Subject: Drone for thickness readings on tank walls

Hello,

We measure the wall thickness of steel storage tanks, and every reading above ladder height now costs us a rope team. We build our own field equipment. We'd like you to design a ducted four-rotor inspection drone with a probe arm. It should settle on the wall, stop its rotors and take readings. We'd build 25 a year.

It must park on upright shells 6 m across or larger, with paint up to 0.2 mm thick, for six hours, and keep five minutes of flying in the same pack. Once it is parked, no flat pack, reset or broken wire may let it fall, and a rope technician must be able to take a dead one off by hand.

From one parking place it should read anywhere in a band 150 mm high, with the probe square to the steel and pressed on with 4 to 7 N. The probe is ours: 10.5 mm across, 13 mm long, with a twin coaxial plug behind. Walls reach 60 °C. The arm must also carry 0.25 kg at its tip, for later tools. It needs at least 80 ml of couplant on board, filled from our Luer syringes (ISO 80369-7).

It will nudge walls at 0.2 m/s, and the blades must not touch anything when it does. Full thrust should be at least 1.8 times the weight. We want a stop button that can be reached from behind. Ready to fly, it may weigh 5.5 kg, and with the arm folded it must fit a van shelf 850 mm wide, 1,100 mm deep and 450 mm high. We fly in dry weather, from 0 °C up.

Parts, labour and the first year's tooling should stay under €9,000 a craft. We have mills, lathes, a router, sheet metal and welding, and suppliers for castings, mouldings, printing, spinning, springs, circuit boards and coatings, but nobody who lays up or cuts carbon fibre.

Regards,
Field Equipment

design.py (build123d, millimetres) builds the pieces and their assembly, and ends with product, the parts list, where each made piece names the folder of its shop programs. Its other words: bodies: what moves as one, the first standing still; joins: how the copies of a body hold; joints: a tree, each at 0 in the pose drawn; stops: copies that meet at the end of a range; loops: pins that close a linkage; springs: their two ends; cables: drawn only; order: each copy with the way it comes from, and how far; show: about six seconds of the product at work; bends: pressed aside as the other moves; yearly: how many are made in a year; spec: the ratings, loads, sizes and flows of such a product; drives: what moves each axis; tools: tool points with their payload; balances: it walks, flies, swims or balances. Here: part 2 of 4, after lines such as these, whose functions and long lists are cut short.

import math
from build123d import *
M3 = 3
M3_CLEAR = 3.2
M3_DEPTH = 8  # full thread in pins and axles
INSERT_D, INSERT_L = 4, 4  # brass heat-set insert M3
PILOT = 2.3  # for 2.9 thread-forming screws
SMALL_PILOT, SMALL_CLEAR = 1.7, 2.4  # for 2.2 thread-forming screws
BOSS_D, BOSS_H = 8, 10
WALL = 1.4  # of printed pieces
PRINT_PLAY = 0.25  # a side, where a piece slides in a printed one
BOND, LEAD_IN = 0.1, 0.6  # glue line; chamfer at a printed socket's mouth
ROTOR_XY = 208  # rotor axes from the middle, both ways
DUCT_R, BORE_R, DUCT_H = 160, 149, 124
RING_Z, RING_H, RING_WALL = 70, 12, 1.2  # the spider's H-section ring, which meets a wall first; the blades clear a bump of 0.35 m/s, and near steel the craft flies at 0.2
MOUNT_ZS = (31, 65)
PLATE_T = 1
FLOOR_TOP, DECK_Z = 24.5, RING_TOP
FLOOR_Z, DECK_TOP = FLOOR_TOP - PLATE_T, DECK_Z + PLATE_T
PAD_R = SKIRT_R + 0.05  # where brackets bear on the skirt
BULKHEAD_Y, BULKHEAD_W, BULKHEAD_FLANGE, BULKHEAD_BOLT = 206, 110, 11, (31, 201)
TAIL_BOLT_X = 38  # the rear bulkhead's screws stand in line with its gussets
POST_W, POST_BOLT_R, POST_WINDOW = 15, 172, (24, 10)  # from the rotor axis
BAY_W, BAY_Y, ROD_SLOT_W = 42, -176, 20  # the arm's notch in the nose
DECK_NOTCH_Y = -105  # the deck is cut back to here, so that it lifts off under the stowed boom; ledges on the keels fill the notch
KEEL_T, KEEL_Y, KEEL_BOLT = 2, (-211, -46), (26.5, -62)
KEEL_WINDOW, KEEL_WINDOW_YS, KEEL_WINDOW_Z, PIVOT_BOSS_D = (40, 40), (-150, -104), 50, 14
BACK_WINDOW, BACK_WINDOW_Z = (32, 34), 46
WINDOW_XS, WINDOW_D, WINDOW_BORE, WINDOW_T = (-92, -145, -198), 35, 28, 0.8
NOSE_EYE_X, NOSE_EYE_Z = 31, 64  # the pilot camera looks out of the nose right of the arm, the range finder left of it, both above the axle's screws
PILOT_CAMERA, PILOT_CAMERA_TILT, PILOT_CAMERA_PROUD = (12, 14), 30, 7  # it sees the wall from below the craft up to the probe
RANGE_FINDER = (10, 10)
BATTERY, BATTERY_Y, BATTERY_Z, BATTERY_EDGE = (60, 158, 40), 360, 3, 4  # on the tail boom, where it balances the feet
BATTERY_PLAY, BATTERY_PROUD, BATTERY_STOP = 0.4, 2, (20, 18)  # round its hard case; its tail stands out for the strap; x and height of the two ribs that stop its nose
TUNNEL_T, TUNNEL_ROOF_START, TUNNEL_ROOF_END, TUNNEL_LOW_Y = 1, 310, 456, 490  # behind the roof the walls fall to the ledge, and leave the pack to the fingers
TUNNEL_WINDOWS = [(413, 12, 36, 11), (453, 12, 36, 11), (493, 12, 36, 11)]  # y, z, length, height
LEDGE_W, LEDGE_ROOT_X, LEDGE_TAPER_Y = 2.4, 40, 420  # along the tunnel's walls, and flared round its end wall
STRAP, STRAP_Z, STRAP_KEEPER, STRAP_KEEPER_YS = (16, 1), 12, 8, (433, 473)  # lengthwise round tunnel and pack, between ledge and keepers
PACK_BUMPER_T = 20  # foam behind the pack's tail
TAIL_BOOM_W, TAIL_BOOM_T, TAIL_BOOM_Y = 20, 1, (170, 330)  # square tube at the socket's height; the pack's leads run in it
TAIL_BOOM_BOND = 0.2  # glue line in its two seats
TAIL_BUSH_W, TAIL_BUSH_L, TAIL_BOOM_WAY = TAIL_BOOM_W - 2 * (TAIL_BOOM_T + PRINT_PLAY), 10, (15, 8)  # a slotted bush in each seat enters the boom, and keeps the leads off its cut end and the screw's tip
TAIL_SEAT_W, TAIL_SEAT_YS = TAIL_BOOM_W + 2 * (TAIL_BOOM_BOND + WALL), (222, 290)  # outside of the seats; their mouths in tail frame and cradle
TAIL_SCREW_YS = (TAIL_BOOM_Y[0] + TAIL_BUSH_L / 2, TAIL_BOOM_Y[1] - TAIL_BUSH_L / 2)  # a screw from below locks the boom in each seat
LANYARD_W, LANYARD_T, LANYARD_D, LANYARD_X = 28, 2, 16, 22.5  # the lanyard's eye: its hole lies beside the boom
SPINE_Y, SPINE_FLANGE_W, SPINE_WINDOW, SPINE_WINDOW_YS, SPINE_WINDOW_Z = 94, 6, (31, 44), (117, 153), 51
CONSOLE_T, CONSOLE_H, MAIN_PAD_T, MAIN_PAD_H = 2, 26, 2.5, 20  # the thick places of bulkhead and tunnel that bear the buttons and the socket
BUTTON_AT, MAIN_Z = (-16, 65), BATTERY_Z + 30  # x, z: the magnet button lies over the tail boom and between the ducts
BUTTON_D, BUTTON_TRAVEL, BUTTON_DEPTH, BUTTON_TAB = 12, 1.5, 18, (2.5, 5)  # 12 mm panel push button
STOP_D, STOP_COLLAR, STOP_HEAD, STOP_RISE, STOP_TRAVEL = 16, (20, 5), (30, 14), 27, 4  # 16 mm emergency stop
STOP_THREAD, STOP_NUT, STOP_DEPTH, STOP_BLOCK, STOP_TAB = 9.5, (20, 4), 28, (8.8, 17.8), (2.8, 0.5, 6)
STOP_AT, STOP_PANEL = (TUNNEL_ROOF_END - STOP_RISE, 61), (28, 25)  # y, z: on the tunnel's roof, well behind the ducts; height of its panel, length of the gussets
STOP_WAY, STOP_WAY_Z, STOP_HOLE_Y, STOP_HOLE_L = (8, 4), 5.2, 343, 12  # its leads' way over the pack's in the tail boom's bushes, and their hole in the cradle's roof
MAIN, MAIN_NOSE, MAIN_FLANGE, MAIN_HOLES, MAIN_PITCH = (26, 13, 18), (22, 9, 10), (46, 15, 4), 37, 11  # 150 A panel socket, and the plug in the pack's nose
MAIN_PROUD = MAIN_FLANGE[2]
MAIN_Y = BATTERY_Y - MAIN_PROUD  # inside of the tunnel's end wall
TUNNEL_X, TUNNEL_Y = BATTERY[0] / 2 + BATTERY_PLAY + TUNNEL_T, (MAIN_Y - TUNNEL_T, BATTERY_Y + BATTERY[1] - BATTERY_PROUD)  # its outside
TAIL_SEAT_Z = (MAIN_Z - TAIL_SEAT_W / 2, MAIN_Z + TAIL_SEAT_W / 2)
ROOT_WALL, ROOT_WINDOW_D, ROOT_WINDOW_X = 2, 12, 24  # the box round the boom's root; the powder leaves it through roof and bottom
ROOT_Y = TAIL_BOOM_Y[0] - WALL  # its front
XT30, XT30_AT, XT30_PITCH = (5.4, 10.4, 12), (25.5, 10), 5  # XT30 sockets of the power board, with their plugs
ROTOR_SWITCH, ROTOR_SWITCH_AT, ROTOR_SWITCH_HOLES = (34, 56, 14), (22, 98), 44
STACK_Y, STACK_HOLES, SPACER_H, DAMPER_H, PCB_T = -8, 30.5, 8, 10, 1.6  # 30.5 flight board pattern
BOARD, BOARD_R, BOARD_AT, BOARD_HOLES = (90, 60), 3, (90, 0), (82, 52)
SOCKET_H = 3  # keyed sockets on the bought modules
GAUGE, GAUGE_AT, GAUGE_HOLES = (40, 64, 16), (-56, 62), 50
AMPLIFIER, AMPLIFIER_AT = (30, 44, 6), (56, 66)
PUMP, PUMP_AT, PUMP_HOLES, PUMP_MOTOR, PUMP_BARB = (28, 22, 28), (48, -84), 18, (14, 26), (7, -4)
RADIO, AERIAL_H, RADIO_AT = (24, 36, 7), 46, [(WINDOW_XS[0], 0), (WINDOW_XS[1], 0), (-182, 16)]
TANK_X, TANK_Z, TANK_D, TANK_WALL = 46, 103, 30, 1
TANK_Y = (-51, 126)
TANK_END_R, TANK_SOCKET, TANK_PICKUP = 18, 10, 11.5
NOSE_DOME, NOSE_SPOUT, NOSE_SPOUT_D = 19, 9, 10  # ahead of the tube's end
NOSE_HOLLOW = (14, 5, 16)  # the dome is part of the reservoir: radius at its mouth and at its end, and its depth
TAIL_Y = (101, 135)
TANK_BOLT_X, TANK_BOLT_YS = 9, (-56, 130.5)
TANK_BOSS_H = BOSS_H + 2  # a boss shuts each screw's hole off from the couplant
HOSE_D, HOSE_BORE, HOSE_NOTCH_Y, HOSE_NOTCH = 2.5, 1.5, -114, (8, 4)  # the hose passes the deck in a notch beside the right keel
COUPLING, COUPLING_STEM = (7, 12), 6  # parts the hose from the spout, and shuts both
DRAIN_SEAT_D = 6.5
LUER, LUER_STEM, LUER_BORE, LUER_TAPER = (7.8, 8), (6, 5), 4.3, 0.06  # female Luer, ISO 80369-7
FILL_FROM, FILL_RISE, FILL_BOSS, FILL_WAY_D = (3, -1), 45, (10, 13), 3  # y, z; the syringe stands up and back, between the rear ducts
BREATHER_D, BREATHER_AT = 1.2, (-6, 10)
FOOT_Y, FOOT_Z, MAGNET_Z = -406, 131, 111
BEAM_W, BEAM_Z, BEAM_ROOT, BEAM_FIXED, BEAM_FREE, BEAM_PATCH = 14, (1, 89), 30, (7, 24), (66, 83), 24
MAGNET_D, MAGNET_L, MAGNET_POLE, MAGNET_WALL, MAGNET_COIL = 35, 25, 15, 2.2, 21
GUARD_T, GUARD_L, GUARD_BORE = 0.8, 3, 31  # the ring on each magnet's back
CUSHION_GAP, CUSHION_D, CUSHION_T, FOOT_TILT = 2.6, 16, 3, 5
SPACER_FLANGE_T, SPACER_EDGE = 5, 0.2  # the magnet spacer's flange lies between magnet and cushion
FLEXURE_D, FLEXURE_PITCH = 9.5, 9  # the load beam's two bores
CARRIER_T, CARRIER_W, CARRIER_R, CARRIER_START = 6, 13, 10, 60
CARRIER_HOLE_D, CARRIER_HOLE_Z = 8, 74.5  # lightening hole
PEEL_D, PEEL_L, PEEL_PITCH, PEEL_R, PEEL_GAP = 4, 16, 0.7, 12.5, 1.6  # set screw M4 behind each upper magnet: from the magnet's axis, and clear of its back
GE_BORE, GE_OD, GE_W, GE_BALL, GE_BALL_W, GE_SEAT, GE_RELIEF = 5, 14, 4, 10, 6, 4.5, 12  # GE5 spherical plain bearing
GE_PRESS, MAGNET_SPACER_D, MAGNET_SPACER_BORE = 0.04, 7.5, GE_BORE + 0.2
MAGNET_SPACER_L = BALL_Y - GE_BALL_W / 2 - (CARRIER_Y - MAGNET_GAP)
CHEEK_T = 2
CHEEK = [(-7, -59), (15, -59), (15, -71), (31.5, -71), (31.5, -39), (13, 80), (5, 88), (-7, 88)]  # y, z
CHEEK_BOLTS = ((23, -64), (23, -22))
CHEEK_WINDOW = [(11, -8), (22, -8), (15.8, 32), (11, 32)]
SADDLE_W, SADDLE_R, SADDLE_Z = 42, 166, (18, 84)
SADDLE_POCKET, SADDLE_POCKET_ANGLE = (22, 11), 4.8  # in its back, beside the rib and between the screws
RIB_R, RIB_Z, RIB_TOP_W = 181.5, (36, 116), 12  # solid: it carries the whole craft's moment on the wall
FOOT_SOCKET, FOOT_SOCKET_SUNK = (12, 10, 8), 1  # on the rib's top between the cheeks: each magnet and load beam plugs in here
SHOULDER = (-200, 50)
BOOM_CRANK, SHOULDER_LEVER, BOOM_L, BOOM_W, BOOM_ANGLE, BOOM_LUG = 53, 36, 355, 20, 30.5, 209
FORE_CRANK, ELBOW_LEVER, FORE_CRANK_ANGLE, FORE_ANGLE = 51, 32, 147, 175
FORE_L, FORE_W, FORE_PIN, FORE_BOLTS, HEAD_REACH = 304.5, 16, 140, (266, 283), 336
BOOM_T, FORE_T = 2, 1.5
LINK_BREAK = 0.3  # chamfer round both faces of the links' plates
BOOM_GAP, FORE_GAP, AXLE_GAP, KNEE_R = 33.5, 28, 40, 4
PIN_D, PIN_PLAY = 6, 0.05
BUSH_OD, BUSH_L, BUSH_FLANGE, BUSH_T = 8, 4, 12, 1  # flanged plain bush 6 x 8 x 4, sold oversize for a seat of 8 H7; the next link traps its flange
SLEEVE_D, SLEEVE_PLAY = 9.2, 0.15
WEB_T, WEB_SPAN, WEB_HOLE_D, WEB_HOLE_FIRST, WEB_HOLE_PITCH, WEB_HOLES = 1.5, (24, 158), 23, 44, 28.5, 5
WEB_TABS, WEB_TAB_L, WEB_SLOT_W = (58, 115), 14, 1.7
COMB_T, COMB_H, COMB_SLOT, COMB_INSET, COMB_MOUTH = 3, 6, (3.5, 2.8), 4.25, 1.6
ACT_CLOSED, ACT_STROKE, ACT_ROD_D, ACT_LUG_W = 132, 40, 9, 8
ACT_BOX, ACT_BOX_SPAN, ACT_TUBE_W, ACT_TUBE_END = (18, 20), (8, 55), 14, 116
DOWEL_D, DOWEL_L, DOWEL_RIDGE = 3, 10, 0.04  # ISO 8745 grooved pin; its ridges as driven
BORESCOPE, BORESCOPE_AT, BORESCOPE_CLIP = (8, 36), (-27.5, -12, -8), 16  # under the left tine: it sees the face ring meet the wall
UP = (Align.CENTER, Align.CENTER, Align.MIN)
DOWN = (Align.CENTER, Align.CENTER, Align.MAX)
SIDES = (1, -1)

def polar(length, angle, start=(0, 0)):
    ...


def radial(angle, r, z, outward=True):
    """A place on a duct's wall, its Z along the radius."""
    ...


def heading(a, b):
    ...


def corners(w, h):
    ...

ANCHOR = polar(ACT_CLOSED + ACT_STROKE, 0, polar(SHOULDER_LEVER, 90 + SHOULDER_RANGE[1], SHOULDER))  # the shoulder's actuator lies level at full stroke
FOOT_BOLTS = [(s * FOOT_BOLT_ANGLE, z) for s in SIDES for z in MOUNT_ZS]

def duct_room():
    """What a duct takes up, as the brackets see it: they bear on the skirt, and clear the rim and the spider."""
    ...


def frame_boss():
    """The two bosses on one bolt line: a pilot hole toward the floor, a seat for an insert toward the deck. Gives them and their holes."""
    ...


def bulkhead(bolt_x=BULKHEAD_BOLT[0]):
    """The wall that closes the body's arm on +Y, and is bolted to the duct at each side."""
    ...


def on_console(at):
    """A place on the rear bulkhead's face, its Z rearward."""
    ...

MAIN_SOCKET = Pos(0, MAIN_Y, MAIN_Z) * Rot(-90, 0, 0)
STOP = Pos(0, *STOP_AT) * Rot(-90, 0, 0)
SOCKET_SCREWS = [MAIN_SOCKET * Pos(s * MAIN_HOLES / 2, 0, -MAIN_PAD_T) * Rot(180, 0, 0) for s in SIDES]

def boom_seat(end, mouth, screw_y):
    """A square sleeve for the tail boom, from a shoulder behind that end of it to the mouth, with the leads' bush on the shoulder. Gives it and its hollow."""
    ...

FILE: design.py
def make_tail_frame():
    """The rear bulkhead, and through it the tail boom's seat. A box round the seat and two gussets take the pack's moment to deck and floor; with the spine they back the magnet button."""
    bosses, holes = frame_boss()
    seat, hollow = boom_seat(TAIL_BOOM_Y[0], TAIL_SEAT_YS[0], TAIL_SCREW_YS[0])
    inside, root, roof = TAIL_BOLT_X - ROOT_WALL, BULKHEAD_Y - WALL, TAIL_SEAT_Z[1]
    with BuildPart() as tail:
        with Locations((0, root, FLOOR_TOP)):  # the box
            Box(2 * TAIL_BOLT_X, root - ROOT_Y, roof - FLOOR_TOP, align=(Align.CENTER, Align.MAX, Align.MIN))
        with Locations((0, root, FLOOR_TOP + WALL)):
            Box(2 * inside, root - ROOT_Y - ROOT_WALL, roof - FLOOR_TOP - 2 * WALL, align=(Align.CENTER, Align.MAX, Align.MIN), mode=Mode.SUBTRACT)
        with Locations(*[(s * ROOT_WINDOW_X, (ROOT_Y + root) / 2, FLOOR_TOP) for s in SIDES]):
            Cylinder(ROOT_WINDOW_D / 2, roof - FLOOR_TOP, align=UP, mode=Mode.SUBTRACT)
        add(bulkhead(TAIL_BOLT_X))
        add(seat)
        with BuildSketch(Plane.YZ.offset(inside), Plane.YZ.offset(-TAIL_BOLT_X)):  # the gussets
            Polygon((ROOT_Y, roof), (root, roof), (root, DECK_Z), (BULKHEAD_Y - BULKHEAD_FLANGE, DECK_Z), align=None)
        extrude(amount=ROOT_WALL)
        with BuildSketch(Plane.YZ):  # the spine
            with Locations((SPINE_Y, FLOOR_TOP)):
                Rectangle(root - SPINE_Y, DECK_Z - FLOOR_TOP, align=(Align.MIN, Align.MIN))
            with Locations(*[(y, SPINE_WINDOW_Z) for y in SPINE_WINDOW_YS]):
                RectangleRounded(*SPINE_WINDOW, 8, mode=Mode.SUBTRACT)
        extrude(amount=WALL / 2, both=True)
        with Locations((0, SPINE_Y, DECK_Z)):  # its flange, against buckling when the magnet button is pressed
            Box(SPINE_FLANGE_W, root - SPINE_Y, TUNNEL_T, align=(Align.CENTER, Align.MIN, Align.MAX))
        with Locations((0, SPINE_Y), *[(s * TAIL_BOLT_X, BULKHEAD_BOLT[1]) for s in SIDES]):
            add(bosses)
            add(holes, mode=Mode.SUBTRACT)
        with Locations(on_console((0, BUTTON_AT[1]))):
            Box(2 * inside, CONSOLE_H, CONSOLE_T, align=DOWN)
        add(hollow, mode=Mode.SUBTRACT)
        with BuildSketch(Plane.XZ.offset(-ROOT_Y)):  # the leads' way runs on into the spine's window
            with Locations((0, MAIN_Z)):
                SlotOverall(*TAIL_BOOM_WAY)
        extrude(amount=SPINE_WINDOW[0] / 2, mode=Mode.SUBTRACT)
        with Locations(on_console(BUTTON_AT)):
            Cylinder(BUTTON_D / 2 + 0.1, CONSOLE_T, align=DOWN, mode=Mode.SUBTRACT)
    return tail.part


def make_tail_boom():
    with BuildPart() as boom:
        with BuildSketch(Plane.XZ.offset(-TAIL_BOOM_Y[1])):
            Rectangle(TAIL_BOOM_W, TAIL_BOOM_W)
            Rectangle(TAIL_BOOM_W - 2 * TAIL_BOOM_T, TAIL_BOOM_W - 2 * TAIL_BOOM_T, mode=Mode.SUBTRACT)
        extrude(amount=TAIL_BOOM_Y[1] - TAIL_BOOM_Y[0])
        with Locations(*[(0, y) for y in TAIL_SCREW_YS]):
            Cylinder(SMALL_PILOT / 2, TAIL_BOOM_W, align=DOWN, mode=Mode.SUBTRACT)
    return boom.part


def make_lanyard_eye():
    """Slips on the tail boom against the cradle's seat, which takes the pull when the craft hangs from a lanyard."""
    bore = TAIL_BOOM_W + 2 * TAIL_BOOM_BOND
    with BuildPart() as eye:
        with BuildSketch(Plane.XZ.offset(-TAIL_SEAT_YS[1])) as plan:
            with Locations((-LANYARD_W / 2, 0)):
                Rectangle(LANYARD_W / 2 + LANYARD_X, LANYARD_W, align=(Align.MIN, Align.CENTER))
            with Locations((LANYARD_X, 0)):
                Circle(LANYARD_W / 2)
            fillet(plan.vertices().group_by(Axis.X)[0], 3)
            Rectangle(bore, bore, mode=Mode.SUBTRACT)
            with Locations((LANYARD_X, 0)):
                Circle(LANYARD_D / 2, mode=Mode.SUBTRACT)
        extrude(amount=LANYARD_T)
        chamfer(eye.faces().filter_by(Axis.Y).edges(), LINK_BREAK)
    return eye.part


def make_pack_cradle():
    """The tunnel in which the pack slides onto its socket. Its nose covers the socket's terminals and seats on the tail boom."""
    seat, hollow = boom_seat(TAIL_BOOM_Y[1], TAIL_SEAT_YS[1], TAIL_SCREW_YS[1])
    (front, back), (under, roof), inside, nose = TUNNEL_Y, TAIL_SEAT_Z, TUNNEL_X - TUNNEL_T, TAIL_BOOM_Y[1]
    tray, ceiling, ledge, ledge_x = BATTERY_Z - TUNNEL_T, BATTERY_Z + BATTERY[2] + BATTERY_PLAY, under + WALL, TUNNEL_X + LEDGE_W
    room = (MAIN[0] + 2 * PRINT_PLAY, MAIN[1] + 2 * PRINT_PLAY)
    with BuildPart() as cradle:
        with BuildSketch(Plane.YZ):  # the tunnel's outside
            Polygon((front, tray), (back, tray), (back, ledge), (TUNNEL_LOW_Y, ledge), (TUNNEL_ROOF_END, roof), (front, roof), align=None)
        extrude(amount=TUNNEL_X, both=True)
        with BuildSketch(Plane.XY.offset(under)):  # the ledge, which runs on to the seat
            Polygon((0, TAIL_SEAT_YS[1]), (TAIL_SEAT_W / 2, TAIL_SEAT_YS[1]), (LEDGE_ROOT_X, front), (ledge_x, LEDGE_TAPER_Y), (ledge_x, back), (0, back), align=None)
            mirror(about=Plane.YZ)
        extrude(amount=WALL)
        with Locations(*[(0, y, tray) for y in STRAP_KEEPER_YS]):
            Box(2 * ledge_x, STRAP_KEEPER, TUNNEL_T, align=UP)
        with BuildSketch(Plane.XY.offset(roof - WALL)):  # so does the roof
            Polygon((0, TUNNEL_ROOF_START), (TAIL_SEAT_W / 2, TUNNEL_ROOF_START), (TUNNEL_X, front), (0, front), align=None)
            mirror(about=Plane.YZ)
        extrude(amount=WALL)
        add(seat)
        with Locations((0, nose, MAIN_Z)):
            Box(room[0] + 2 * WALL, front - nose, TAIL_SEAT_W, align=(Align.CENTER, Align.MIN, Align.CENTER))
        with Locations((0, STOP_AT[0], roof)):  # the stop's panel, with a gusset over each of the tunnel's walls
            Box(2 * TUNNEL_X, CONSOLE_T, STOP_PANEL[0], align=(Align.CENTER, Align.MAX, Align.MIN))
        with BuildSketch(Plane.YZ.offset(TUNNEL_X - ROOT_WALL), Plane.YZ.offset(-TUNNEL_X)):
            Polygon((STOP_AT[0] - STOP_PANEL[1], roof), (STOP_AT[0], roof), (STOP_AT[0], roof + STOP_PANEL[0]), align=None)
        extrude(amount=ROOT_WALL)
        with Locations(STOP):
            Cylinder(STOP_D / 2 + 0.1, CONSOLE_T, align=DOWN, mode=Mode.SUBTRACT)
        with Locations((0, STOP_HOLE_Y, roof)):  # its leads go down here
            Box(STOP_WAY[0], STOP_HOLE_L, 3 * WALL, mode=Mode.SUBTRACT)
        with Locations(MAIN_SOCKET):
            Box(2 * inside, MAIN_PAD_H, MAIN_PAD_T, align=DOWN)
        with BuildSketch(Plane.YZ):  # the pack's room, with lead-ins at tray and roof
            Polygon((MAIN_Y, BATTERY_Z), (back - 3, BATTERY_Z), (back, BATTERY_Z - LEAD_IN), (back, roof), (TUNNEL_ROOF_END, roof), (TUNNEL_ROOF_END, ceiling + LEAD_IN), (TUNNEL_ROOF_END - 3, ceiling),
                    (MAIN_Y, ceiling), align=None)
        extrude(amount=inside, both=True, mode=Mode.SUBTRACT)
        with BuildSketch(Plane.XY.offset(BATTERY_Z)):  # and at the walls
            with Locations((0, back)):
                Trapezoid(2 * (inside + LEAD_IN), 3, 75, rotation=180, align=(Align.CENTER, Align.MIN))
        extrude(amount=BATTERY[2], mode=Mode.SUBTRACT)
        with Locations(*[(s * BATTERY_STOP[0], MAIN_Y, BATTERY_Z) for s in SIDES]):
            Box(WALL, MAIN_PROUD, BATTERY_STOP[1], align=(Align.CENTER, Align.MIN, Align.MIN))
        with BuildSketch(Plane.YZ):
            for y, z, *window in TUNNEL_WINDOWS:
                with Locations((y, z)):
                    RectangleRounded(*window, 5)
        extrude(amount=TUNNEL_X, both=True, mode=Mode.SUBTRACT)
        add(hollow, mode=Mode.SUBTRACT)
        with Locations(*SOCKET_SCREWS):
            Cylinder(M3_CLEAR / 2 + 0.1, MAIN_PAD_T, align=DOWN, mode=Mode.SUBTRACT)
        with Locations(MAIN_SOCKET):  # the socket's opening, and behind it the room for its terminals
            Box(*room, MAIN_PAD_T, align=DOWN, mode=Mode.SUBTRACT)
            with Locations((0, 0, -MAIN_PAD_T)):
                Box(room[0], TAIL_SEAT_W - 2 * WALL, MAIN_Y - MAIN_PAD_T - nose - WALL, align=DOWN, mode=Mode.SUBTRACT)
    return cradle.part


def eye_socket(d, length):
    """A tube for a glued camera or sensor that looks along +Z from z = 0, and its bore with a lead-in."""
    with BuildPart() as tube:
        Cylinder(d / 2 + WALL, length, align=DOWN)
    with BuildPart() as bore:
        Cylinder(d / 2 + BOND, length, align=DOWN)
        Cone(d / 2, d / 2 + LEAD_IN, LEAD_IN, align=DOWN)
        Cylinder(d / 2 + LEAD_IN, d, align=UP)
    return tube.part, bore.part


PILOT_CAMERA_AT = Pos(NOSE_EYE_X, -BULKHEAD_Y, NOSE_EYE_Z) * Rot(90 - PILOT_CAMERA_TILT, 0, 0) * Pos(0, 0, PILOT_CAMERA_PROUD)
RANGE_FINDER_AT = Pos(-NOSE_EYE_X, -BULKHEAD_Y, NOSE_EYE_Z) * Rot(90, 0, 0)


def make_nose_frame():
    """The front bulkhead, with two keels that carry the shoulder's axle and the anchor of its actuator."""
    bosses, holes = frame_boss()
    height, keel_out = DECK_Z - FLOOR_TOP, BAY_W / 2 + KEEL_T
    with BuildPart() as nose:
        add(bulkhead(), rotation=(0, 0, 180))
        with Locations((0, KEEL_Y[0], FLOOR_TOP)):
            Box(2 * keel_out, KEEL_Y[1] - KEEL_Y[0], height, align=(Align.CENTER, Align.MIN, Align.MIN))
            Box(BAY_W, KEEL_Y[1] - KEEL_Y[0] - WALL, height, align=(Align.CENTER, Align.MIN, Align.MIN), mode=Mode.SUBTRACT)
        with Locations((0, BAY_Y, FLOOR_TOP)):  # closes the bay below the actuator
            Box(BAY_W, WALL, SHOULDER[1] - FLOOR_TOP, align=(Align.CENTER, Align.MIN, Align.MIN))
        with BuildSketch(Plane.XY.offset(DECK_Z)):  # the ledges lie flush with the deck
            with Locations((0, KEEL_Y[0])):
                Rectangle(2 * keel_out, DECK_NOTCH_Y - KEEL_Y[0] - 4 * PRINT_PLAY, align=(Align.CENTER, Align.MIN))
                RectangleRounded(BAY_W, 2 * (BAY_Y - KEEL_Y[0]), 4, mode=Mode.SUBTRACT)
                Rectangle(ROD_SLOT_W, -2 * KEEL_Y[0], mode=Mode.SUBTRACT)
        extrude(amount=PLATE_T)
        with BuildSketch(Plane.YZ):
            with Locations(*[(y, KEEL_WINDOW_Z) for y in KEEL_WINDOW_YS]):
                RectangleRounded(*KEEL_WINDOW, 8)
        extrude(amount=keel_out, both=True, mode=Mode.SUBTRACT)
        with BuildSketch(Plane.XZ.offset(-KEEL_Y[1])):
            with Locations((0, BACK_WINDOW_Z)):
                RectangleRounded(*BACK_WINDOW, 6)
        extrude(amount=WALL, mode=Mode.SUBTRACT)
        for point, gap in ((SHOULDER, AXLE_GAP), (ANCHOR, BOOM_GAP)):
            with Locations(*[Pos(s * gap / 2, *point) * Rot(0, s * 90, 0) for s in SIDES]):
                Cylinder(PIVOT_BOSS_D / 2, keel_out - gap / 2, align=UP)
                Cylinder(M3_CLEAR / 2, keel_out - gap / 2, align=UP, mode=Mode.SUBTRACT)
        with Locations(*[(s * KEEL_BOLT[0], KEEL_BOLT[1]) for s in SIDES]):
            add(bosses)
            add(holes, mode=Mode.SUBTRACT)
        for place, unit in ((PILOT_CAMERA_AT, PILOT_CAMERA), (RANGE_FINDER_AT, RANGE_FINDER)):
            tube, bore = eye_socket(*unit)
            with Locations(place):
                add(tube)
                add(bore, mode=Mode.SUBTRACT)
    return nose.part


def make_duct_post():
    """Stands between floor and deck on the diagonal; the controller's leads pass over its upper boss."""
    bosses, holes = frame_boss()
    depth = POST_BOLT_R + BOSS_D / 2 - BORE_R
    with BuildPart() as post:
        with Locations((BORE_R, 0, FLOOR_TOP)):
            Box(depth - BOSS_D / 2, POST_W, DECK_Z - FLOOR_TOP, align=(Align.MIN, Align.CENTER, Align.MIN))
        with Locations((PAD_R + WALL, 0, FLOOR_TOP + 3)):
            Box(depth, POST_W - 2 * WALL, DECK_Z - FLOOR_TOP - 6, align=(Align.MIN, Align.CENTER, Align.MIN), mode=Mode.SUBTRACT)
        with Locations((BORE_R, 0, RING_Z - 0.5)):
            Box(depth, POST_W - 2 * WALL, DECK_Z - RING_Z - 2.5, align=(Align.MIN, Align.CENTER, Align.MIN), mode=Mode.SUBTRACT)
        with BuildSketch(radial(0, BORE_R, sum(MOUNT_ZS) / 2)):
            SlotOverall(*POST_WINDOW)
        extrude(amount=depth, mode=Mode.SUBTRACT)
        with Locations((POST_BOLT_R, 0)):
            add(bosses)
            add(holes, mode=Mode.SUBTRACT)
        with Locations(*[radial(0, PAD_R - 1, z) for z in MOUNT_ZS]):
            Box(BOSS_D, POST_W, BOSS_H, align=UP)
            Cylinder(INSERT_D / 2, BOSS_H - 1.5, align=UP, mode=Mode.SUBTRACT)
        add(duct_room(), mode=Mode.SUBTRACT)
    return post.part


WINDOW_PROFILE = [(WINDOW_BORE / 2 - BOND, -PLATE_T), (WINDOW_BORE / 2 - BOND, 0), (WINDOW_D / 2, 0), (WINDOW_D / 2, WINDOW_T / 2), (WINDOW_D / 2 - WINDOW_T / 2, WINDOW_T)]


def make_radio_window():
    with BuildPart() as window:
        with BuildSketch(Plane.XZ):
            Polygon((0, -PLATE_T), *WINDOW_PROFILE, (0, WINDOW_T), align=None)
        revolve(axis=Axis.Z)
    return window.part


def make_payload_board():
    with BuildPart() as board:
        with BuildSketch():
            RectangleRounded(*BOARD, BOARD_R)
            with GridLocations(*BOARD_HOLES, 2, 2):
                Circle(M3_CLEAR / 2, mode=Mode.SUBTRACT)
        extrude(amount=PCB_T)
    return board.part


def stack_board(size, parts):
    """A bought board on the 30.5 pattern, with its larger parts as (x, y, w, l, h)."""
    with BuildPart() as board:
        with BuildSketch():
            RectangleRounded(*size, 3)
            with GridLocations(STACK_HOLES, STACK_HOLES, 2, 2):
                Circle(M3_CLEAR / 2, mode=Mode.SUBTRACT)
        extrude(amount=PCB_T)
        for x, y, *block in parts:
            with Locations((x, y, PCB_T)):
                Box(*block, align=UP)
    return board.part


def make_power_board():
    regulators, fuses, shunt = [(s * 6, 0, 10, 10, 5) for s in SIDES], [(*at, 10, 3.2, 3.2) for at in corners(48, 40)], (0, 15, 12, 6, 1.5)
    return stack_board((60, 52), [*regulators, *fuses, shunt, *[(*at, *XT30) for at in corners(2 * XT30_AT[0], 2 * XT30_AT[1])]])


def make_flight_controller():
    return stack_board((40, 40), [(0, 0, 14, 14, 2), (17, 0, 5, 20, 4), (-17, 0, 5, 20, 4), (0, 17, 20, 5, 4), (0, -17, 20, 5, 4)])


def cased_unit(size, holes=(), sockets=()):
    """A bought module in its case, standing on z = 0, with M3 holes in its base and sockets (x, y, w, l) on its top."""
    with BuildPart() as unit:
        with BuildSketch():
            RectangleRounded(*size[:2], 2)
        extrude(amount=size[2])
        chamfer(unit.edges().group_by(Axis.Z)[-1], 0.8)
        for at in holes:
            with Locations(at):
                Cylinder(M3 / 2, 6, align=UP, mode=Mode.SUBTRACT)
        for x, y, *plan in sockets:
            with Locations((x, y, size[2])):
                Box(*plan, SOCKET_H, align=UP)
    return unit.part


def make_gauge():
    return cased_unit(GAUGE, [(0, s * GAUGE_HOLES / 2) for s in SIDES], [(10, -24, 9, 4), (0, -24, 5, 5)])


def make_rotor_switch():
    return cased_unit(ROTOR_SWITCH, [(0, s * ROTOR_SWITCH_HOLES / 2) for s in SIDES], [(8, 12, 9, 4), (-8, 12, 7, 4), (-8, -12, 7, 4)])


def make_amplifier():
    return cased_unit(AMPLIFIER, sockets=[(9, 0, 4, 9), *[(s * 6, -17, 10, 4) for s in SIDES]])


def make_radio():
    with BuildPart() as radio:
        add(cased_unit(RADIO, sockets=[(6, s * 12, 7, 4) for s in SIDES]))
        Cylinder(2.5, RADIO[2] + AERIAL_H, align=UP)
    return radio.part


def make_pump():
    with BuildPart() as pump:
        add(cased_unit(PUMP, [(s * PUMP_HOLES / 2, 0) for s in SIDES]))
        with Locations(Pos(0, PUMP[1] / 2, PUMP[2] / 2) * Rot(-90, 0, 0)):  # its gear motor
            Cylinder(PUMP_MOTOR[0] / 2, PUMP_MOTOR[1], align=UP)
        with Locations(*[(s * PUMP_BARB[0], PUMP_BARB[1], PUMP[2]) for s in SIDES]):  # hose barbs
            Cylinder(HOSE_BORE / 2 + 0.1, 3, align=UP)
            with Locations((0, 0, 3)):
                Cone(HOSE_BORE / 2 + 0.35, HOSE_BORE / 2 - 0.1, 2, align=UP)
    return pump.part


def lens_barrel(d, length):
    """Looks along +Z from z = 0."""
    with BuildPart() as barrel:
        Cylinder(d / 2, length, align=DOWN)
        Cylinder(d / 2 - 1, 0.6, align=DOWN, mode=Mode.SUBTRACT)
    return barrel.part


def make_camera():
    return lens_barrel(*BORESCOPE)


def make_pilot_camera():
    return lens_barrel(*PILOT_CAMERA)


def make_range_finder():
    return lens_barrel(*RANGE_FINDER)


def make_battery():
    with BuildPart() as pack:
        Box(*BATTERY, align=(Align.CENTER, Align.MIN, Align.MIN))
        fillet(pack.edges().filter_by(Axis.Y), BATTERY_EDGE)
        with Locations(Pos(0, 0, MAIN_Z - BATTERY_Z) * Rot(-90, 0, 0)):  # its plug sits here
            Box(*MAIN, align=UP, mode=Mode.SUBTRACT)
    return pack.part


def make_battery_strap():
    """Drawn tight round the tunnel's end wall and the pack's tail; its middle on z = 0."""
    with BuildPart() as strap:
        with BuildSketch() as inside:
            with Locations((0, TUNNEL_Y[0])):
                Rectangle(2 * TUNNEL_X, BATTERY_Y + BATTERY[1] - TUNNEL_Y[0], align=(Align.CENTER, Align.MIN))
            fillet(inside.vertices().group_by(Axis.Y)[-1], TUNNEL_T)
            core = inside.sketch_local
            offset(amount=STRAP[1])
            add(core, mode=Mode.SUBTRACT)
        extrude(amount=STRAP[0] / 2, both=True)
    return strap.part


def make_pack_bumper():
    """Glued to the outside of the strap, with which it comes off; the pack's tail on y = 0."""
    with BuildPart() as bumper:
        Box(BATTERY[0], PACK_BUMPER_T, BATTERY[2], align=(Align.CENTER, Align.MIN, Align.MIN))
        fillet(bumper.edges().filter_by(Axis.Y), BATTERY_EDGE)
        Box(BATTERY[0], STRAP[1], STRAP_Z + STRAP[0] / 2 + PRINT_PLAY - BATTERY_Z, align=(Align.CENTER, Align.MIN, Align.MIN), mode=Mode.SUBTRACT)  # the strap lies here
    return bumper.part


def make_battery_socket():
    """The inside of the tunnel's end wall on z = 0."""
    with BuildPart() as socket:
        with Locations((0, 0, MAIN_PROUD)):
            Box(*MAIN, align=DOWN)
        Box(*MAIN_FLANGE, align=UP)  # its flange, with two M3 nuts moulded in
        with GridLocations(MAIN_HOLES, 0, 2, 1):
            Cylinder(M3 / 2, MAIN_FLANGE[2], align=UP, mode=Mode.SUBTRACT)
        with BuildSketch(Plane.XY.offset(MAIN_PROUD)) as mouth:
            Rectangle(*MAIN_NOSE[:2])
            chamfer(mouth.vertices().group_by(Axis.X)[0], 2)  # the key
        extrude(amount=-MAIN_NOSE[2], mode=Mode.SUBTRACT)
    return socket.part


def make_battery_plug():
    with BuildPart() as plug:
        with BuildSketch(Plane.XY.offset(MAIN_PROUD)) as nose:
            Rectangle(*MAIN_NOSE[:2])
            chamfer(nose.vertices().group_by(Axis.X)[0], 2)
        extrude(amount=0.5 - MAIN_NOSE[2])
        chamfer(plug.edges().group_by(Axis.Z)[0], 1)
        with Locations((0, 0, MAIN_PROUD)):
            Box(*MAIN, align=UP)
    return plug.part


STOP_STEM_D = 13


def make_stop_body():
    with BuildPart() as body:
        Cylinder(STOP_COLLAR[0] / 2, STOP_COLLAR[1], align=UP)
        fillet(body.edges().group_by(Axis.Z)[-1], 1.2)
        Cylinder(STOP_D / 2, STOP_THREAD, align=DOWN)
        with Locations((0, 0, STOP_COLLAR[1])):
            Cylinder(STOP_STEM_D / 2 + 0.15, STOP_TRAVEL + 1, align=DOWN, mode=Mode.SUBTRACT)
    return body.part


def make_stop_head():
    with BuildPart() as head:
        with Locations((0, 0, STOP_RISE)):
            Cylinder(STOP_HEAD[0] / 2, STOP_HEAD[1], align=DOWN)
        fillet(head.edges().group_by(Axis.Z)[-1], STOP_HEAD[1] / 2)
        fillet(head.edges().group_by(Axis.Z)[0], 1.5)
        with Locations((0, 0, STOP_COLLAR[1] - 0.8)):
            Cylinder(STOP_STEM_D / 2, STOP_HEAD[1], align=UP)
    return head.part


def make_stop_nut():
    with BuildPart() as nut:
        with BuildSketch(Plane.XY.offset(-CONSOLE_T)):
            Circle(STOP_NUT[0] / 2)
            Circle(STOP_D / 2, mode=Mode.SUBTRACT)
            with PolarLocations(STOP_NUT[0] / 2, 12):
                Circle(1, mode=Mode.SUBTRACT)
        extrude(amount=-STOP_NUT[1])
    return nut.part


STOP_TABS = corners(STOP_BLOCK[0], STOP_BLOCK[1] - 4.5)


def make_stop_contacts():
    with BuildPart() as contacts:
        with BuildSketch(Plane.XY.offset(-STOP_THREAD)):
            RectangleRounded(STOP_COLLAR[0], STOP_COLLAR[0], 2)
        extrude(amount=-6)
        with Locations(*[(s * STOP_BLOCK[0] / 2, 0, -STOP_THREAD) for s in SIDES]):
            Box(STOP_BLOCK[0] - 0.3, STOP_BLOCK[1], STOP_DEPTH - STOP_THREAD, align=DOWN)
        with Locations(*[(*at, -STOP_DEPTH) for at in STOP_TABS]):
            Box(*STOP_TAB, align=DOWN)
    return contacts.part


def make_button_body():
    with BuildPart() as body:
        Cylinder(BUTTON_D / 2 + 1, 1.5, align=UP)
        chamfer(body.edges().sort_by(Axis.Z)[-1], 0.8)
        Cylinder(BUTTON_D / 2, 12, align=DOWN)
        Cylinder(BUTTON_D / 2 - 1, BUTTON_DEPTH, align=DOWN)
        with Locations(*[(s * BUTTON_TAB[0], 0, -BUTTON_DEPTH) for s in SIDES]):
            Box(0.5, 2.2, BUTTON_TAB[1], align=DOWN)
        with Locations((0, 0, -1.1 - BUTTON_TRAVEL)):
            Cylinder(4.6, 9, align=UP, mode=Mode.SUBTRACT)
    return body.part


def make_button_cap():
    with BuildPart() as cap:
        with Locations((0, 0, -1)):
            Cylinder(4.5, 2.8, align=UP)
        fillet(cap.edges().sort_by(Axis.Z)[-1], 0.25)
    return cap.part


def make_button_nut():
    with BuildPart() as nut:
        with BuildSketch(Plane.XY.offset(-CONSOLE_T)):
            RegularPolygon(7, 6, major_radius=False)
            Circle(BUTTON_D / 2 + 0.04, mode=Mode.SUBTRACT)
        extrude(amount=-3)
    return nut.part


# ======== Couplant reservoir: y = 0 at the tube's end, z = 0 on its axis

TANK_DROP = TANK_Z - DECK_TOP


def make_tank_tube():
    with BuildPart() as tube:
        Cylinder(TANK_D / 2, TANK_Y[1] - TANK_Y[0], align=UP)
        Cylinder(TANK_D / 2 - TANK_WALL, TANK_Y[1] - TANK_Y[0], align=UP, mode=Mode.SUBTRACT)
    return tube.part


DRAIN_PORT = Pos(0, -2, 0) * Rot(0, 0, -45) * Rot(0, 75, 0) * Pos(0, 0, TANK_END_R - 1.2)  # for flushing; a sealing screw shuts it
FILL_PORT = Pos(0, *FILL_FROM) * Rot(FILL_RISE - 90, 0, 0) * Pos(0, 0, FILL_BOSS[1])


def make_tank_nose():
    bolt_y, (mouth, end, deep) = TANK_BOLT_YS[0] - TANK_Y[0], NOSE_HOLLOW
    spout, pickup = Pos(0, -TANK_PICKUP) * Rot(90, 0, 0), Pos(0, -TANK_PICKUP) * Rot(-135, 0, 0)
    screws = [(s * TANK_BOLT_X, bolt_y, -TANK_DROP) for s in SIDES]
    with BuildPart() as hollow:  # round the walls of the pick-up and the bosses of the drain port and the screws
        with BuildSketch():
            with BuildLine():
                Polyline((end, -deep), (0, -deep), (0, 0), (mouth, 0))
                TangentArc((mouth, 0), (end, -deep), tangent=(0, -1))
            make_face()
        revolve(axis=Axis.Y)
        with Locations(spout, pickup):
            Cylinder(HOSE_D / 2 + WALL, NOSE_DOME, align=UP, mode=Mode.SUBTRACT)
        with Locations(spout):
            Sphere(HOSE_D / 2 + WALL + 0.3, mode=Mode.SUBTRACT)
        with Locations(DRAIN_PORT):
            Cylinder(BOSS_D / 2, INSERT_L + 2, align=DOWN, mode=Mode.SUBTRACT)
        with Locations(*screws):
            Cylinder(BOSS_D / 2, TANK_BOSS_H, align=UP, mode=Mode.SUBTRACT)
    with BuildPart() as nose:
        with BuildSketch():
            with BuildLine():
                Polyline((0, -NOSE_DOME - NOSE_SPOUT), (0, TANK_SOCKET), (TANK_END_R, TANK_SOCKET), (TANK_END_R, 0))
                dome = TangentArc((TANK_END_R, 0), (NOSE_SPOUT_D / 2 + 1, -NOSE_DOME), tangent=(0, -1))
                Polyline(dome @ 1, (NOSE_SPOUT_D / 2 - 1, -NOSE_DOME - NOSE_SPOUT), (0, -NOSE_DOME - NOSE_SPOUT))
            make_face()
        revolve(axis=Axis.Y)
        with BuildSketch(Plane.XY.offset(-TANK_DROP)):  # its foot on the deck
            with Locations((0, bolt_y)):
                SlotCenterToCenter(2 * TANK_BOLT_X, BOSS_D)
        extrude(amount=TANK_BOSS_H)
        with Locations(Rot(-90, 0, 0)):
            Cylinder(TANK_D / 2 + BOND, TANK_SOCKET, align=UP, mode=Mode.SUBTRACT)
            with Locations((0, 0, TANK_SOCKET)):
                Cone(TANK_D / 2, TANK_D / 2 + LEAD_IN, LEAD_IN, align=DOWN, mode=Mode.SUBTRACT)
        add(hollow.part, mode=Mode.SUBTRACT)
        with Locations(spout):
            Cylinder(HOSE_D / 2 + BOND, NOSE_DOME + NOSE_SPOUT, align=UP, mode=Mode.SUBTRACT)
        with Locations(pickup):  # the spout draws from the tube's bottom
            Sphere(HOSE_D / 2 + 0.3, mode=Mode.SUBTRACT)
            Cylinder(HOSE_D / 2 + BOND, 1.5 * TANK_PICKUP, align=UP, mode=Mode.SUBTRACT)
        with Locations(DRAIN_PORT):
            Cylinder(INSERT_D / 2, 4 * INSERT_L, mode=Mode.SUBTRACT)
            Cylinder(DRAIN_SEAT_D / 2, 3, align=UP, mode=Mode.SUBTRACT)
        with Locations(*screws):
            Cylinder(PILOT / 2, BOSS_H - 0.5, align=UP, mode=Mode.SUBTRACT)
    return nose.part

def make_tank_tail():
    front, back = (y - TANK_Y[1] for y in TAIL_Y)
    with BuildPart() as tail:
        with BuildSketch(Plane.XZ.offset(-back)):
            Circle(TANK_END_R)
            Rectangle(2 * TANK_END_R, TANK_DROP, align=(Align.CENTER, Align.MAX))
        extrude(amount=back - front)
        fillet([e for e in tail.edges().group_by(Axis.Y)[-1] if e.center().Z > 1 - TANK_DROP], 2)
        with Locations(FILL_PORT):
            Cylinder(FILL_BOSS[0] / 2, FILL_BOSS[1], align=DOWN)
        with BuildSketch(Plane.XZ.offset(WALL)):  # from below, beside the tube
            with Locations((0, -TANK_DROP)):
                Rectangle(2 * (TANK_END_R - WALL), TANK_DROP, align=(Align.CENTER, Align.MIN))
            Circle(TANK_D / 2 + WALL, mode=Mode.SUBTRACT)
        extrude(amount=-front - 2 * WALL, mode=Mode.SUBTRACT)
        with Locations(Rot(90, 0, 0)):
            Cylinder(TANK_D / 2 + BOND, -front, align=UP, mode=Mode.SUBTRACT)
            with Locations((0, 0, -front)):
                Cone(TANK_D / 2, TANK_D / 2 + LEAD_IN, LEAD_IN, align=DOWN, mode=Mode.SUBTRACT)
            with Locations((0, 0, TANK_SOCKET)):  # it grips the tube at its two ends only
                Cylinder(TANK_END_R - WALL, -front - TANK_SOCKET - 3, align=UP, mode=Mode.SUBTRACT)
            with Locations((0, 1, 0)):
                Cylinder(TANK_D / 2 - 2, back - 3, align=DOWN, mode=Mode.SUBTRACT)
            with Locations(BREATHER_AT):
                Cylinder(BREATHER_D / 2, back, align=DOWN, mode=Mode.SUBTRACT)
        with Locations(FILL_PORT):
            Cylinder(LUER_STEM[0] / 2 + BOND, LUER_STEM[1], align=DOWN, mode=Mode.SUBTRACT)
            Cone(LUER_STEM[0] / 2, LUER_STEM[0] / 2 + LEAD_IN, LEAD_IN, align=DOWN, mode=Mode.SUBTRACT)
            Cylinder(FILL_WAY_D / 2, FILL_BOSS[1], align=DOWN, mode=Mode.SUBTRACT)
        with Locations(*[(s * TANK_BOLT_X, TANK_BOLT_YS[1] - TANK_Y[1], -TANK_DROP) for s in SIDES]):
            Cylinder(BOSS_D / 2, TANK_BOSS_H, align=UP)
            Cylinder(PILOT / 2, BOSS_H - 0.5, align=UP, mode=Mode.SUBTRACT)
    return tail.part


def make_fill_valve():
    """Takes a syringe's tip, which opens it; the boss's face on z = 0."""
    with BuildPart() as valve:
        Cylinder(LUER[0] / 2, LUER[1], align=UP)
        Cylinder(LUER_STEM[0] / 2, LUER_STEM[1], align=DOWN)
        Cone((LUER_BORE - LUER_TAPER * LUER[1]) / 2, LUER_BORE / 2, LUER[1], align=UP, mode=Mode.SUBTRACT)
        Cylinder(FILL_WAY_D / 2, LUER_STEM[1], align=DOWN, mode=Mode.SUBTRACT)
    return valve.part


def make_hose_coupling():
    """Both halves, coupled; the spout's end on z = 0."""
    with BuildPart() as coupling:
        Cylinder(COUPLING[0] / 2, COUPLING[1], align=UP)
        chamfer(coupling.edges().filter_by(GeomType.CIRCLE), 0.5)
        Cylinder(HOSE_D / 2, COUPLING_STEM, align=DOWN)
        with Locations((0, 0, COUPLING[1])):
            Cone(HOSE_BORE / 2 + 0.35, HOSE_BORE / 2 + 0.1, 4, align=UP)
        Cylinder(HOSE_BORE / 2 - 0.2, 4 * COUPLING[1], mode=Mode.SUBTRACT)
    return coupling.part


# ======== Foot

FOOT_SOCKET_AT = Pos(RIB_R - RIB_TOP_W / 2, 0, RIB_Z[1] - FOOT_SOCKET_SUNK)


def make_saddle():
    """Bolts to the duct's front, and gives the cheeks a rib; on the duct's axis, +X toward the wall."""
    with BuildPart() as saddle:
        with Locations((0, 0, SADDLE_Z[0])):
            Cylinder(SADDLE_R, SADDLE_Z[1] - SADDLE_Z[0], align=UP)
        with BuildSketch(Plane.YZ.offset(BORE_R)):
            with Locations((0, sum(SADDLE_Z) / 2)):
                RectangleRounded(SADDLE_W, SADDLE_Z[1] - SADDLE_Z[0], 3)
        extrude(amount=30, mode=Mode.INTERSECT)
        with BuildSketch(Plane.XZ):
            Polygon((DUCT_R, SADDLE_Z[0]), (SADDLE_R + 1, SADDLE_Z[0]), (RIB_R, RIB_Z[0]), (RIB_R, RIB_Z[1]), (RIB_R - RIB_TOP_W, RIB_Z[1]), (DUCT_R, SADDLE_Z[1] - 4), align=None)
        extrude(amount=BEAM_W / 2, both=True)
        add(duct_room(), mode=Mode.SUBTRACT)
        with BuildSketch(*[radial(s * SADDLE_POCKET_ANGLE, SADDLE_R - WALL, sum(MOUNT_ZS) / 2, outward=False) for s in SIDES]):
            RectangleRounded(*SADDLE_POCKET, 3)
        extrude(amount=SADDLE_R - DUCT_R, mode=Mode.SUBTRACT)
        with Locations(*[radial(angle, SADDLE_R, z) for angle, z in FOOT_BOLTS]):
            Cylinder(M3_CLEAR / 2 + 0.1, 3 * (SADDLE_R - DUCT_R), mode=Mode.SUBTRACT)
        with Locations(*[Pos(-FOOT_Y - ROTOR_XY - y, 0, FOOT_Z + z) * Rot(90, 0, 0) for y, z in CHEEK_BOLTS]):
            Cylinder(M3_CLEAR / 2, BEAM_W, mode=Mode.SUBTRACT)
        with Locations(FOOT_SOCKET_AT):
            Box(FOOT_SOCKET[1] + 2 * BOND, FOOT_SOCKET[0] + 2 * BOND, FOOT_SOCKET_SUNK, align=UP, mode=Mode.SUBTRACT)
    return saddle.part


def make_foot_socket():
    with BuildPart() as socket:
        Box(*FOOT_SOCKET, align=UP)
        chamfer(socket.edges().group_by(Axis.Z)[-1], 0.5)
    return socket.part


def make_cheek():
    with BuildPart() as cheek:
        with BuildSketch() as plan:
            Polygon(*CHEEK, align=None)
            fillet(plan.vertices(), 2)
            with Locations(*CHEEK_BOLTS, *[(0, s * z) for s in SIDES for z in BEAM_FIXED]):
                Circle(M3_CLEAR / 2, mode=Mode.SUBTRACT)
        extrude(amount=CHEEK_T)
        with BuildSketch() as window:
            Polygon(*CHEEK_WINDOW, align=None)
            fillet(window.vertices(), 2)
        extrude(amount=CHEEK_T, mode=Mode.SUBTRACT)
    return cheek.part


def make_load_beam():
    """A bar load cell: clamped between the cheeks at its wider root, free beyond."""
    middle = sum(BEAM_Z) / 2
    with BuildPart() as beam:
        with Locations((0, 0, BEAM_Z[0])):
            Box(BEAM_W - 1, BEAM_W, BEAM_Z[1] - BEAM_Z[0], align=UP)
            Box(BEAM_W, BEAM_W, BEAM_ROOT - BEAM_Z[0], align=UP)
        with Locations(*[(0, 0, middle + s * FLEXURE_PITCH / 2) for s in SIDES]):  # the flexure
            Cylinder(FLEXURE_D / 2, BEAM_W, rotation=(0, 90, 0), mode=Mode.SUBTRACT)
        with Locations(*[(0, 0, z) for z in BEAM_FIXED]):
            Cylinder(M3 / 2, BEAM_W, rotation=(0, 90, 0), mode=Mode.SUBTRACT)
        with Locations(*[(0, 0, z) for z in BEAM_FREE]):
            Cylinder(M3 / 2, BEAM_W, rotation=(90, 0, 0), mode=Mode.SUBTRACT)
        with Locations(*[Pos(0, -BEAM_W / 2, z) * Rot(-90, 0, 0) for z in BEAM_FIXED + BEAM_FREE]):
            Cone(2.8, M3 / 2, 1.3, align=UP, mode=Mode.SUBTRACT)
            Cylinder(M3 / 2, 4, align=UP, mode=Mode.SUBTRACT)
    return beam.part


def make_gauge_patch():
    with BuildPart() as patch:
        with Locations((0, -BEAM_W / 2, sum(BEAM_Z) / 2)):
            Box(BEAM_W - 1, 0.7, BEAM_PATCH, align=(Align.CENTER, Align.MAX, Align.CENTER))
    return patch.part


def make_carrier():
    """Flat on z = 0, the bearing's seat at the origin, the strip toward -X."""
    with BuildPart() as carrier:
        with BuildSketch() as plan:
            Circle(CARRIER_R)
            Rectangle(MAGNET_Z - CARRIER_START, CARRIER_W, align=(Align.MAX, Align.CENTER))
            fillet(plan.vertices().group_by(Axis.X)[1], 5)
            fillet(plan.vertices().group_by(Axis.X)[0], 3)
            Circle(GE_RELIEF / 2, mode=Mode.SUBTRACT)
            with Locations(*[(z - MAGNET_Z, 0) for z in BEAM_FREE]):
                Circle(M3_CLEAR / 2, mode=Mode.SUBTRACT)
            with Locations((CARRIER_HOLE_Z - MAGNET_Z, 0)):
                Circle(CARRIER_HOLE_D / 2, mode=Mode.SUBTRACT)
            with Locations((-PEEL_R, 0)):  # M4
                Circle(PEEL_D / 2, mode=Mode.SUBTRACT)
        extrude(amount=CARRIER_T)
        with Locations((0, 0, CARRIER_T)):
            Cylinder((GE_OD - GE_PRESS) / 2, GE_SEAT, align=DOWN, mode=Mode.SUBTRACT)
            Cone(GE_OD / 2 - 0.1, GE_OD / 2 + 0.4, 0.5, align=DOWN, mode=Mode.SUBTRACT)
    return carrier.part


def make_bearing_ring():
    with BuildPart() as ring:
        Cylinder(GE_OD / 2, GE_W)
        Sphere(GE_BALL / 2 + 0.03, mode=Mode.SUBTRACT)
    return ring.part


def make_bearing_ball():
    with BuildPart() as ball:
        Sphere(GE_BALL / 2)
        Cylinder(GE_BALL, GE_BALL_W, mode=Mode.INTERSECT)
        Cylinder(GE_BORE / 2 + 0.03, GE_BALL_W, mode=Mode.SUBTRACT)
    return ball.part


def bush(outer, bore, length, edge=0):
    """A plain sleeve standing on z = 0."""
    with BuildPart() as sleeve:
        Cylinder(outer / 2, length, align=UP)
        if edge:
            chamfer(sleeve.edges().filter_by(GeomType.CIRCLE), edge)
        Cylinder(bore / 2, length, align=UP, mode=Mode.SUBTRACT)
    return sleeve.part


def make_magnet_spacer():
    """Its flange on the magnet's back, at z = 0."""
    with BuildPart() as spacer:
        Cylinder(CUSHION_D / 2, SPACER_FLANGE_T, align=UP)
        chamfer(spacer.edges().filter_by(GeomType.CIRCLE), SPACER_EDGE)
        Cylinder(MAGNET_SPACER_D / 2, MAGNET_SPACER_L, align=UP)
        chamfer(spacer.edges().group_by(Axis.Z)[-1], SPACER_EDGE)
        Cylinder(MAGNET_SPACER_BORE / 2, MAGNET_SPACER_L, align=UP, mode=Mode.SUBTRACT)
    return spacer.part


def make_cushion():
    return bush(CUSHION_D, MAGNET_SPACER_D + 0.1, CUSHION_T)


def make_magnet_pot():
    """Its back on z = 0, its face toward -Z."""
    with BuildPart() as pot:
        Cylinder(MAGNET_D / 2, MAGNET_L, align=DOWN)
        chamfer(pot.edges().filter_by(GeomType.CIRCLE), 0.6)
        with BuildSketch(Plane.XY.offset(-MAGNET_L)):
            Circle(MAGNET_D / 2 - MAGNET_WALL)
            Circle(MAGNET_POLE / 2, mode=Mode.SUBTRACT)
        extrude(amount=MAGNET_COIL, mode=Mode.SUBTRACT)
        Cylinder(GE_BORE / 2, 10, align=DOWN, mode=Mode.SUBTRACT)  # M5
    return pot.part


def make_magnet_guard():
    """Caps the pot's rear edge."""
    with BuildPart() as guard:
        with Locations((0, 0, GUARD_T)):
            Cylinder(MAGNET_D / 2 + BOND + GUARD_T, GUARD_L + GUARD_T, align=DOWN)
        fillet(guard.edges().group_by(Axis.Z)[-1], GUARD_T)
        Cylinder(MAGNET_D / 2 + BOND, GUARD_L, align=DOWN, mode=Mode.SUBTRACT)
        Cylinder(GUARD_BORE / 2, GUARD_T, align=UP, mode=Mode.SUBTRACT)
    return guard.part


def make_magnet_coil():
    with BuildPart() as coil:
        with BuildSketch(Plane.XY.offset(0.3 - MAGNET_L)):
            Circle(MAGNET_D / 2 - MAGNET_WALL)
            Circle(MAGNET_POLE / 2, mode=Mode.SUBTRACT)
        extrude(amount=MAGNET_COIL - 0.3)
    return coil.part


# ======== Arm

def dog_leg(crank_end, length, width, square_end=False):
    """A link's outline: its corner at the origin, a crank to that point, and a beam along +X."""
    with BuildSketch() as plan:
        SlotCenterPoint((crank_end[0] / 2, crank_end[1] / 2), crank_end, width)
        Rectangle(length, width, align=(Align.MIN, Align.CENTER))
        if not square_end:
            with Locations((length, 0)):
                Circle(width / 2)
        angle = heading((0, 0), crank_end)
        side = math.copysign(90, angle)
        mitre = polar(-width / 2 / abs(math.sin(math.radians(angle / 2))), angle / 2)
        Polygon(*[(0, 0), polar(width / 2, angle + side), mitre, polar(width / 2, -side)][::int(side / 90)], align=None)
        for corner in (mitre, polar(width, angle / 2)):
            fillet(plan.vertices().sort_by_distance((*corner, 0))[0], KNEE_R)
    return plan.sketch


def make_boom_plate():
    """The knee at the origin, the boom along +X."""
    down = -90 - BOOM_ANGLE
    with BuildPart() as plate:
        extrude(dog_leg(polar(BOOM_CRANK, down), BOOM_L, BOOM_W), BOOM_T)
        chamfer(plate.faces().filter_by(Axis.Z).edges(), LINK_BREAK)
        with BuildSketch():
            with Locations(polar(BOOM_CRANK, down)):
                Circle(BUSH_OD / 2)
            with Locations(polar(BOOM_CRANK - SHOULDER_LEVER, down), (0, 0), (BOOM_LUG, 0), (BOOM_L, 0)):
                Circle(M3_CLEAR / 2)
            with Locations(*[(x, 0) for x in WEB_TABS]):
                SlotCenterToCenter(WEB_TAB_L, WEB_SLOT_W)
        extrude(amount=BOOM_T, mode=Mode.SUBTRACT)
    return plate.part


def make_web():
    """Lies between the boom plates, its tabs in their slots; x as along the boom."""
    with BuildPart() as web:
        with BuildSketch():
            with Locations((sum(WEB_SPAN) / 2, 0)):
                Rectangle(WEB_SPAN[1] - WEB_SPAN[0], BOOM_GAP)
            with Locations(*[(x, 0) for x in WEB_TABS]):
                Rectangle(WEB_TAB_L, BOOM_GAP + 2 * BOOM_T)
            with Locations(*[(x + dx, y) for x in WEB_TABS for dx, y in corners(WEB_TAB_L + 2, BOOM_GAP)]):  # reliefs for the cutter
                Circle(1, mode=Mode.SUBTRACT)
            with Locations(*[(WEB_HOLE_FIRST + k * WEB_HOLE_PITCH, 0) for k in range(WEB_HOLES)]):
                Circle(WEB_HOLE_D / 2, mode=Mode.SUBTRACT)
        extrude(amount=WEB_T)
    return web.part


def make_forearm_plate():
    """The corner at the origin, the beam along +X."""
    back = FORE_CRANK_ANGLE + 180 - FORE_ANGLE
    with BuildPart() as plate:
        extrude(dog_leg(polar(FORE_CRANK, back), FORE_L, FORE_W, square_end=True), FORE_T)
        chamfer(plate.faces().filter_by(Axis.Z).edges(), LINK_BREAK)
        with BuildSketch():
            with Locations(polar(FORE_CRANK, back)):
                Circle(BUSH_OD / 2)
            with Locations(polar(FORE_CRANK - ELBOW_LEVER, back), *[(x, 0) for x in (FORE_PIN, *FORE_BOLTS)]):
                Circle(M3_CLEAR / 2)
        extrude(amount=FORE_T, mode=Mode.SUBTRACT)
    return plate.part


PIN_EDGE, PIN_DRILL = 0.3, M3_DEPTH + 1.5


def cross_pin(length):
    """Spacer and pivot in one: tapped M3 in both ends, its middle at the origin."""
    with BuildPart() as pin:
        Cylinder((PIN_D - PIN_PLAY) / 2, length)
        chamfer(pin.edges().filter_by(GeomType.CIRCLE), PIN_EDGE)
        with Locations(Pos(0, 0, length / 2), Rot(180, 0, 0) * Pos(0, 0, length / 2)):
            Cylinder(M3 / 2, M3_DEPTH, align=DOWN, mode=Mode.SUBTRACT)
            Cylinder(M3 / 2 - 0.25, PIN_DRILL, align=DOWN, mode=Mode.SUBTRACT)
    return pin.part


def make_shoulder_axle():
    return cross_pin(AXLE_GAP)


def make_boom_pin():
    return cross_pin(BOOM_GAP)


def make_forearm_pin():
    return cross_pin(FORE_GAP)


def sleeve_length(gap):
    return (gap - ACT_LUG_W) / 2 - SLEEVE_PLAY


def make_long_sleeve():
    return bush(SLEEVE_D, PIN_D + 0.1, sleeve_length(BOOM_GAP), 0.2)


def make_short_sleeve():
    return bush(SLEEVE_D, PIN_D + 0.1, sleeve_length(FORE_GAP), 0.2)


def comb(gap):
    """Stands between a link's plates, its length along Z; lead and hose click into it from -Y."""
    with BuildPart() as bar:
        with BuildSketch(Plane.ZY):
            Rectangle(gap, COMB_H)
            with GridLocations(gap - 2 * COMB_INSET, 0, 2, 1):
                SlotCenterToCenter(*COMB_SLOT, mode=Mode.SUBTRACT)
                Rectangle(COMB_MOUTH, COMB_H, align=(Align.CENTER, Align.MAX), mode=Mode.SUBTRACT)
        extrude(amount=COMB_T / 2, both=True)
    return bar.part


def make_boom_comb():
    return comb(BOOM_GAP)


def make_forearm_comb():
    return comb(FORE_GAP)


def make_flanged_bush():
    with BuildPart() as flanged:
        with Locations((0, 0, BUSH_T)):
            Cylinder(BUSH_OD / 2, BUSH_L, align=DOWN)
        chamfer(flanged.edges().group_by(Axis.Z)[0], 0.3)
        Cylinder(BUSH_FLANGE / 2, BUSH_T, align=UP)
        Cylinder(PIN_D / 2, 3 * BUSH_L, mode=Mode.SUBTRACT)
    return flanged.part


# Micro linear actuator: its rear eye at the origin, its rod along +X, its pins along Z, its motor toward -Y

ACT_NUT_L, ACT_NUT_W, ACT_END_WALL = 6, 11, 4
ACT_NUT_X = ACT_TUBE_END - ACT_END_WALL - ACT_NUT_L - ACT_STROKE  # the nut's back, closed


def make_actuator_gearbox():
    with BuildPart() as gearbox:
        with BuildSketch(Plane.YZ.offset(ACT_BOX_SPAN[0])):
            with Locations(((ACT_TUBE_W - ACT_BOX[1]) / 2 + 0.5, 0)):
                RectangleRounded(ACT_BOX[1], ACT_BOX[0], 2)
        extrude(amount=ACT_BOX_SPAN[1] - ACT_BOX_SPAN[0])
        with BuildSketch():
            Circle(5.5)
            Rectangle(ACT_BOX_SPAN[0], 11, align=(Align.MIN, Align.CENTER))
            Circle(PIN_D / 2, mode=Mode.SUBTRACT)
        extrude(amount=ACT_LUG_W / 2, both=True)
    return gearbox.part


def make_actuator_tube():
    with BuildPart() as tube:
        with BuildSketch(Plane.YZ.offset(ACT_BOX_SPAN[1])):
            RectangleRounded(ACT_TUBE_W, ACT_TUBE_W, 1)
        extrude(amount=ACT_TUBE_END - ACT_BOX_SPAN[1])
        with Locations((ACT_NUT_X, 0)):
            Box(ACT_NUT_L + ACT_STROKE, ACT_NUT_W + 0.1, ACT_NUT_W + 0.1, align=(Align.MIN, Align.CENTER, Align.CENTER), mode=Mode.SUBTRACT)
        with Locations((ACT_TUBE_END, 0)):
            Cylinder(ACT_ROD_D / 2 + 0.05, 4 * ACT_END_WALL, rotation=(0, 90, 0), mode=Mode.SUBTRACT)
    return tube.part


def make_actuator_rod():
    """Its eye at the origin."""
    with BuildPart() as rod:
        with BuildSketch(Plane.YZ.offset(-7)):
            Circle(ACT_ROD_D / 2)
        extrude(amount=ACT_NUT_X - ACT_CLOSED + 7)
        with Locations((ACT_NUT_X - ACT_CLOSED, 0)):
            Box(ACT_NUT_L, ACT_NUT_W, ACT_NUT_W, align=(Align.MIN, Align.CENTER, Align.CENTER))
        with BuildSketch():
            Circle(5.5)
            Rectangle(7, ACT_ROD_D - 2, align=(Align.MAX, Align.CENTER))
            Circle(PIN_D / 2, mode=Mode.SUBTRACT)
        extrude(amount=ACT_LUG_W / 2, both=True)
    return rod.part


# ======== Probe head

STEM_BOLTS = [x - HEAD_REACH for x in FORE_BOLTS]
DOWEL_PRESS, DOWEL_RUN = DOWEL_D, DOWEL_D + 0.1  # reamed; the grooved half of a pin bites into the first
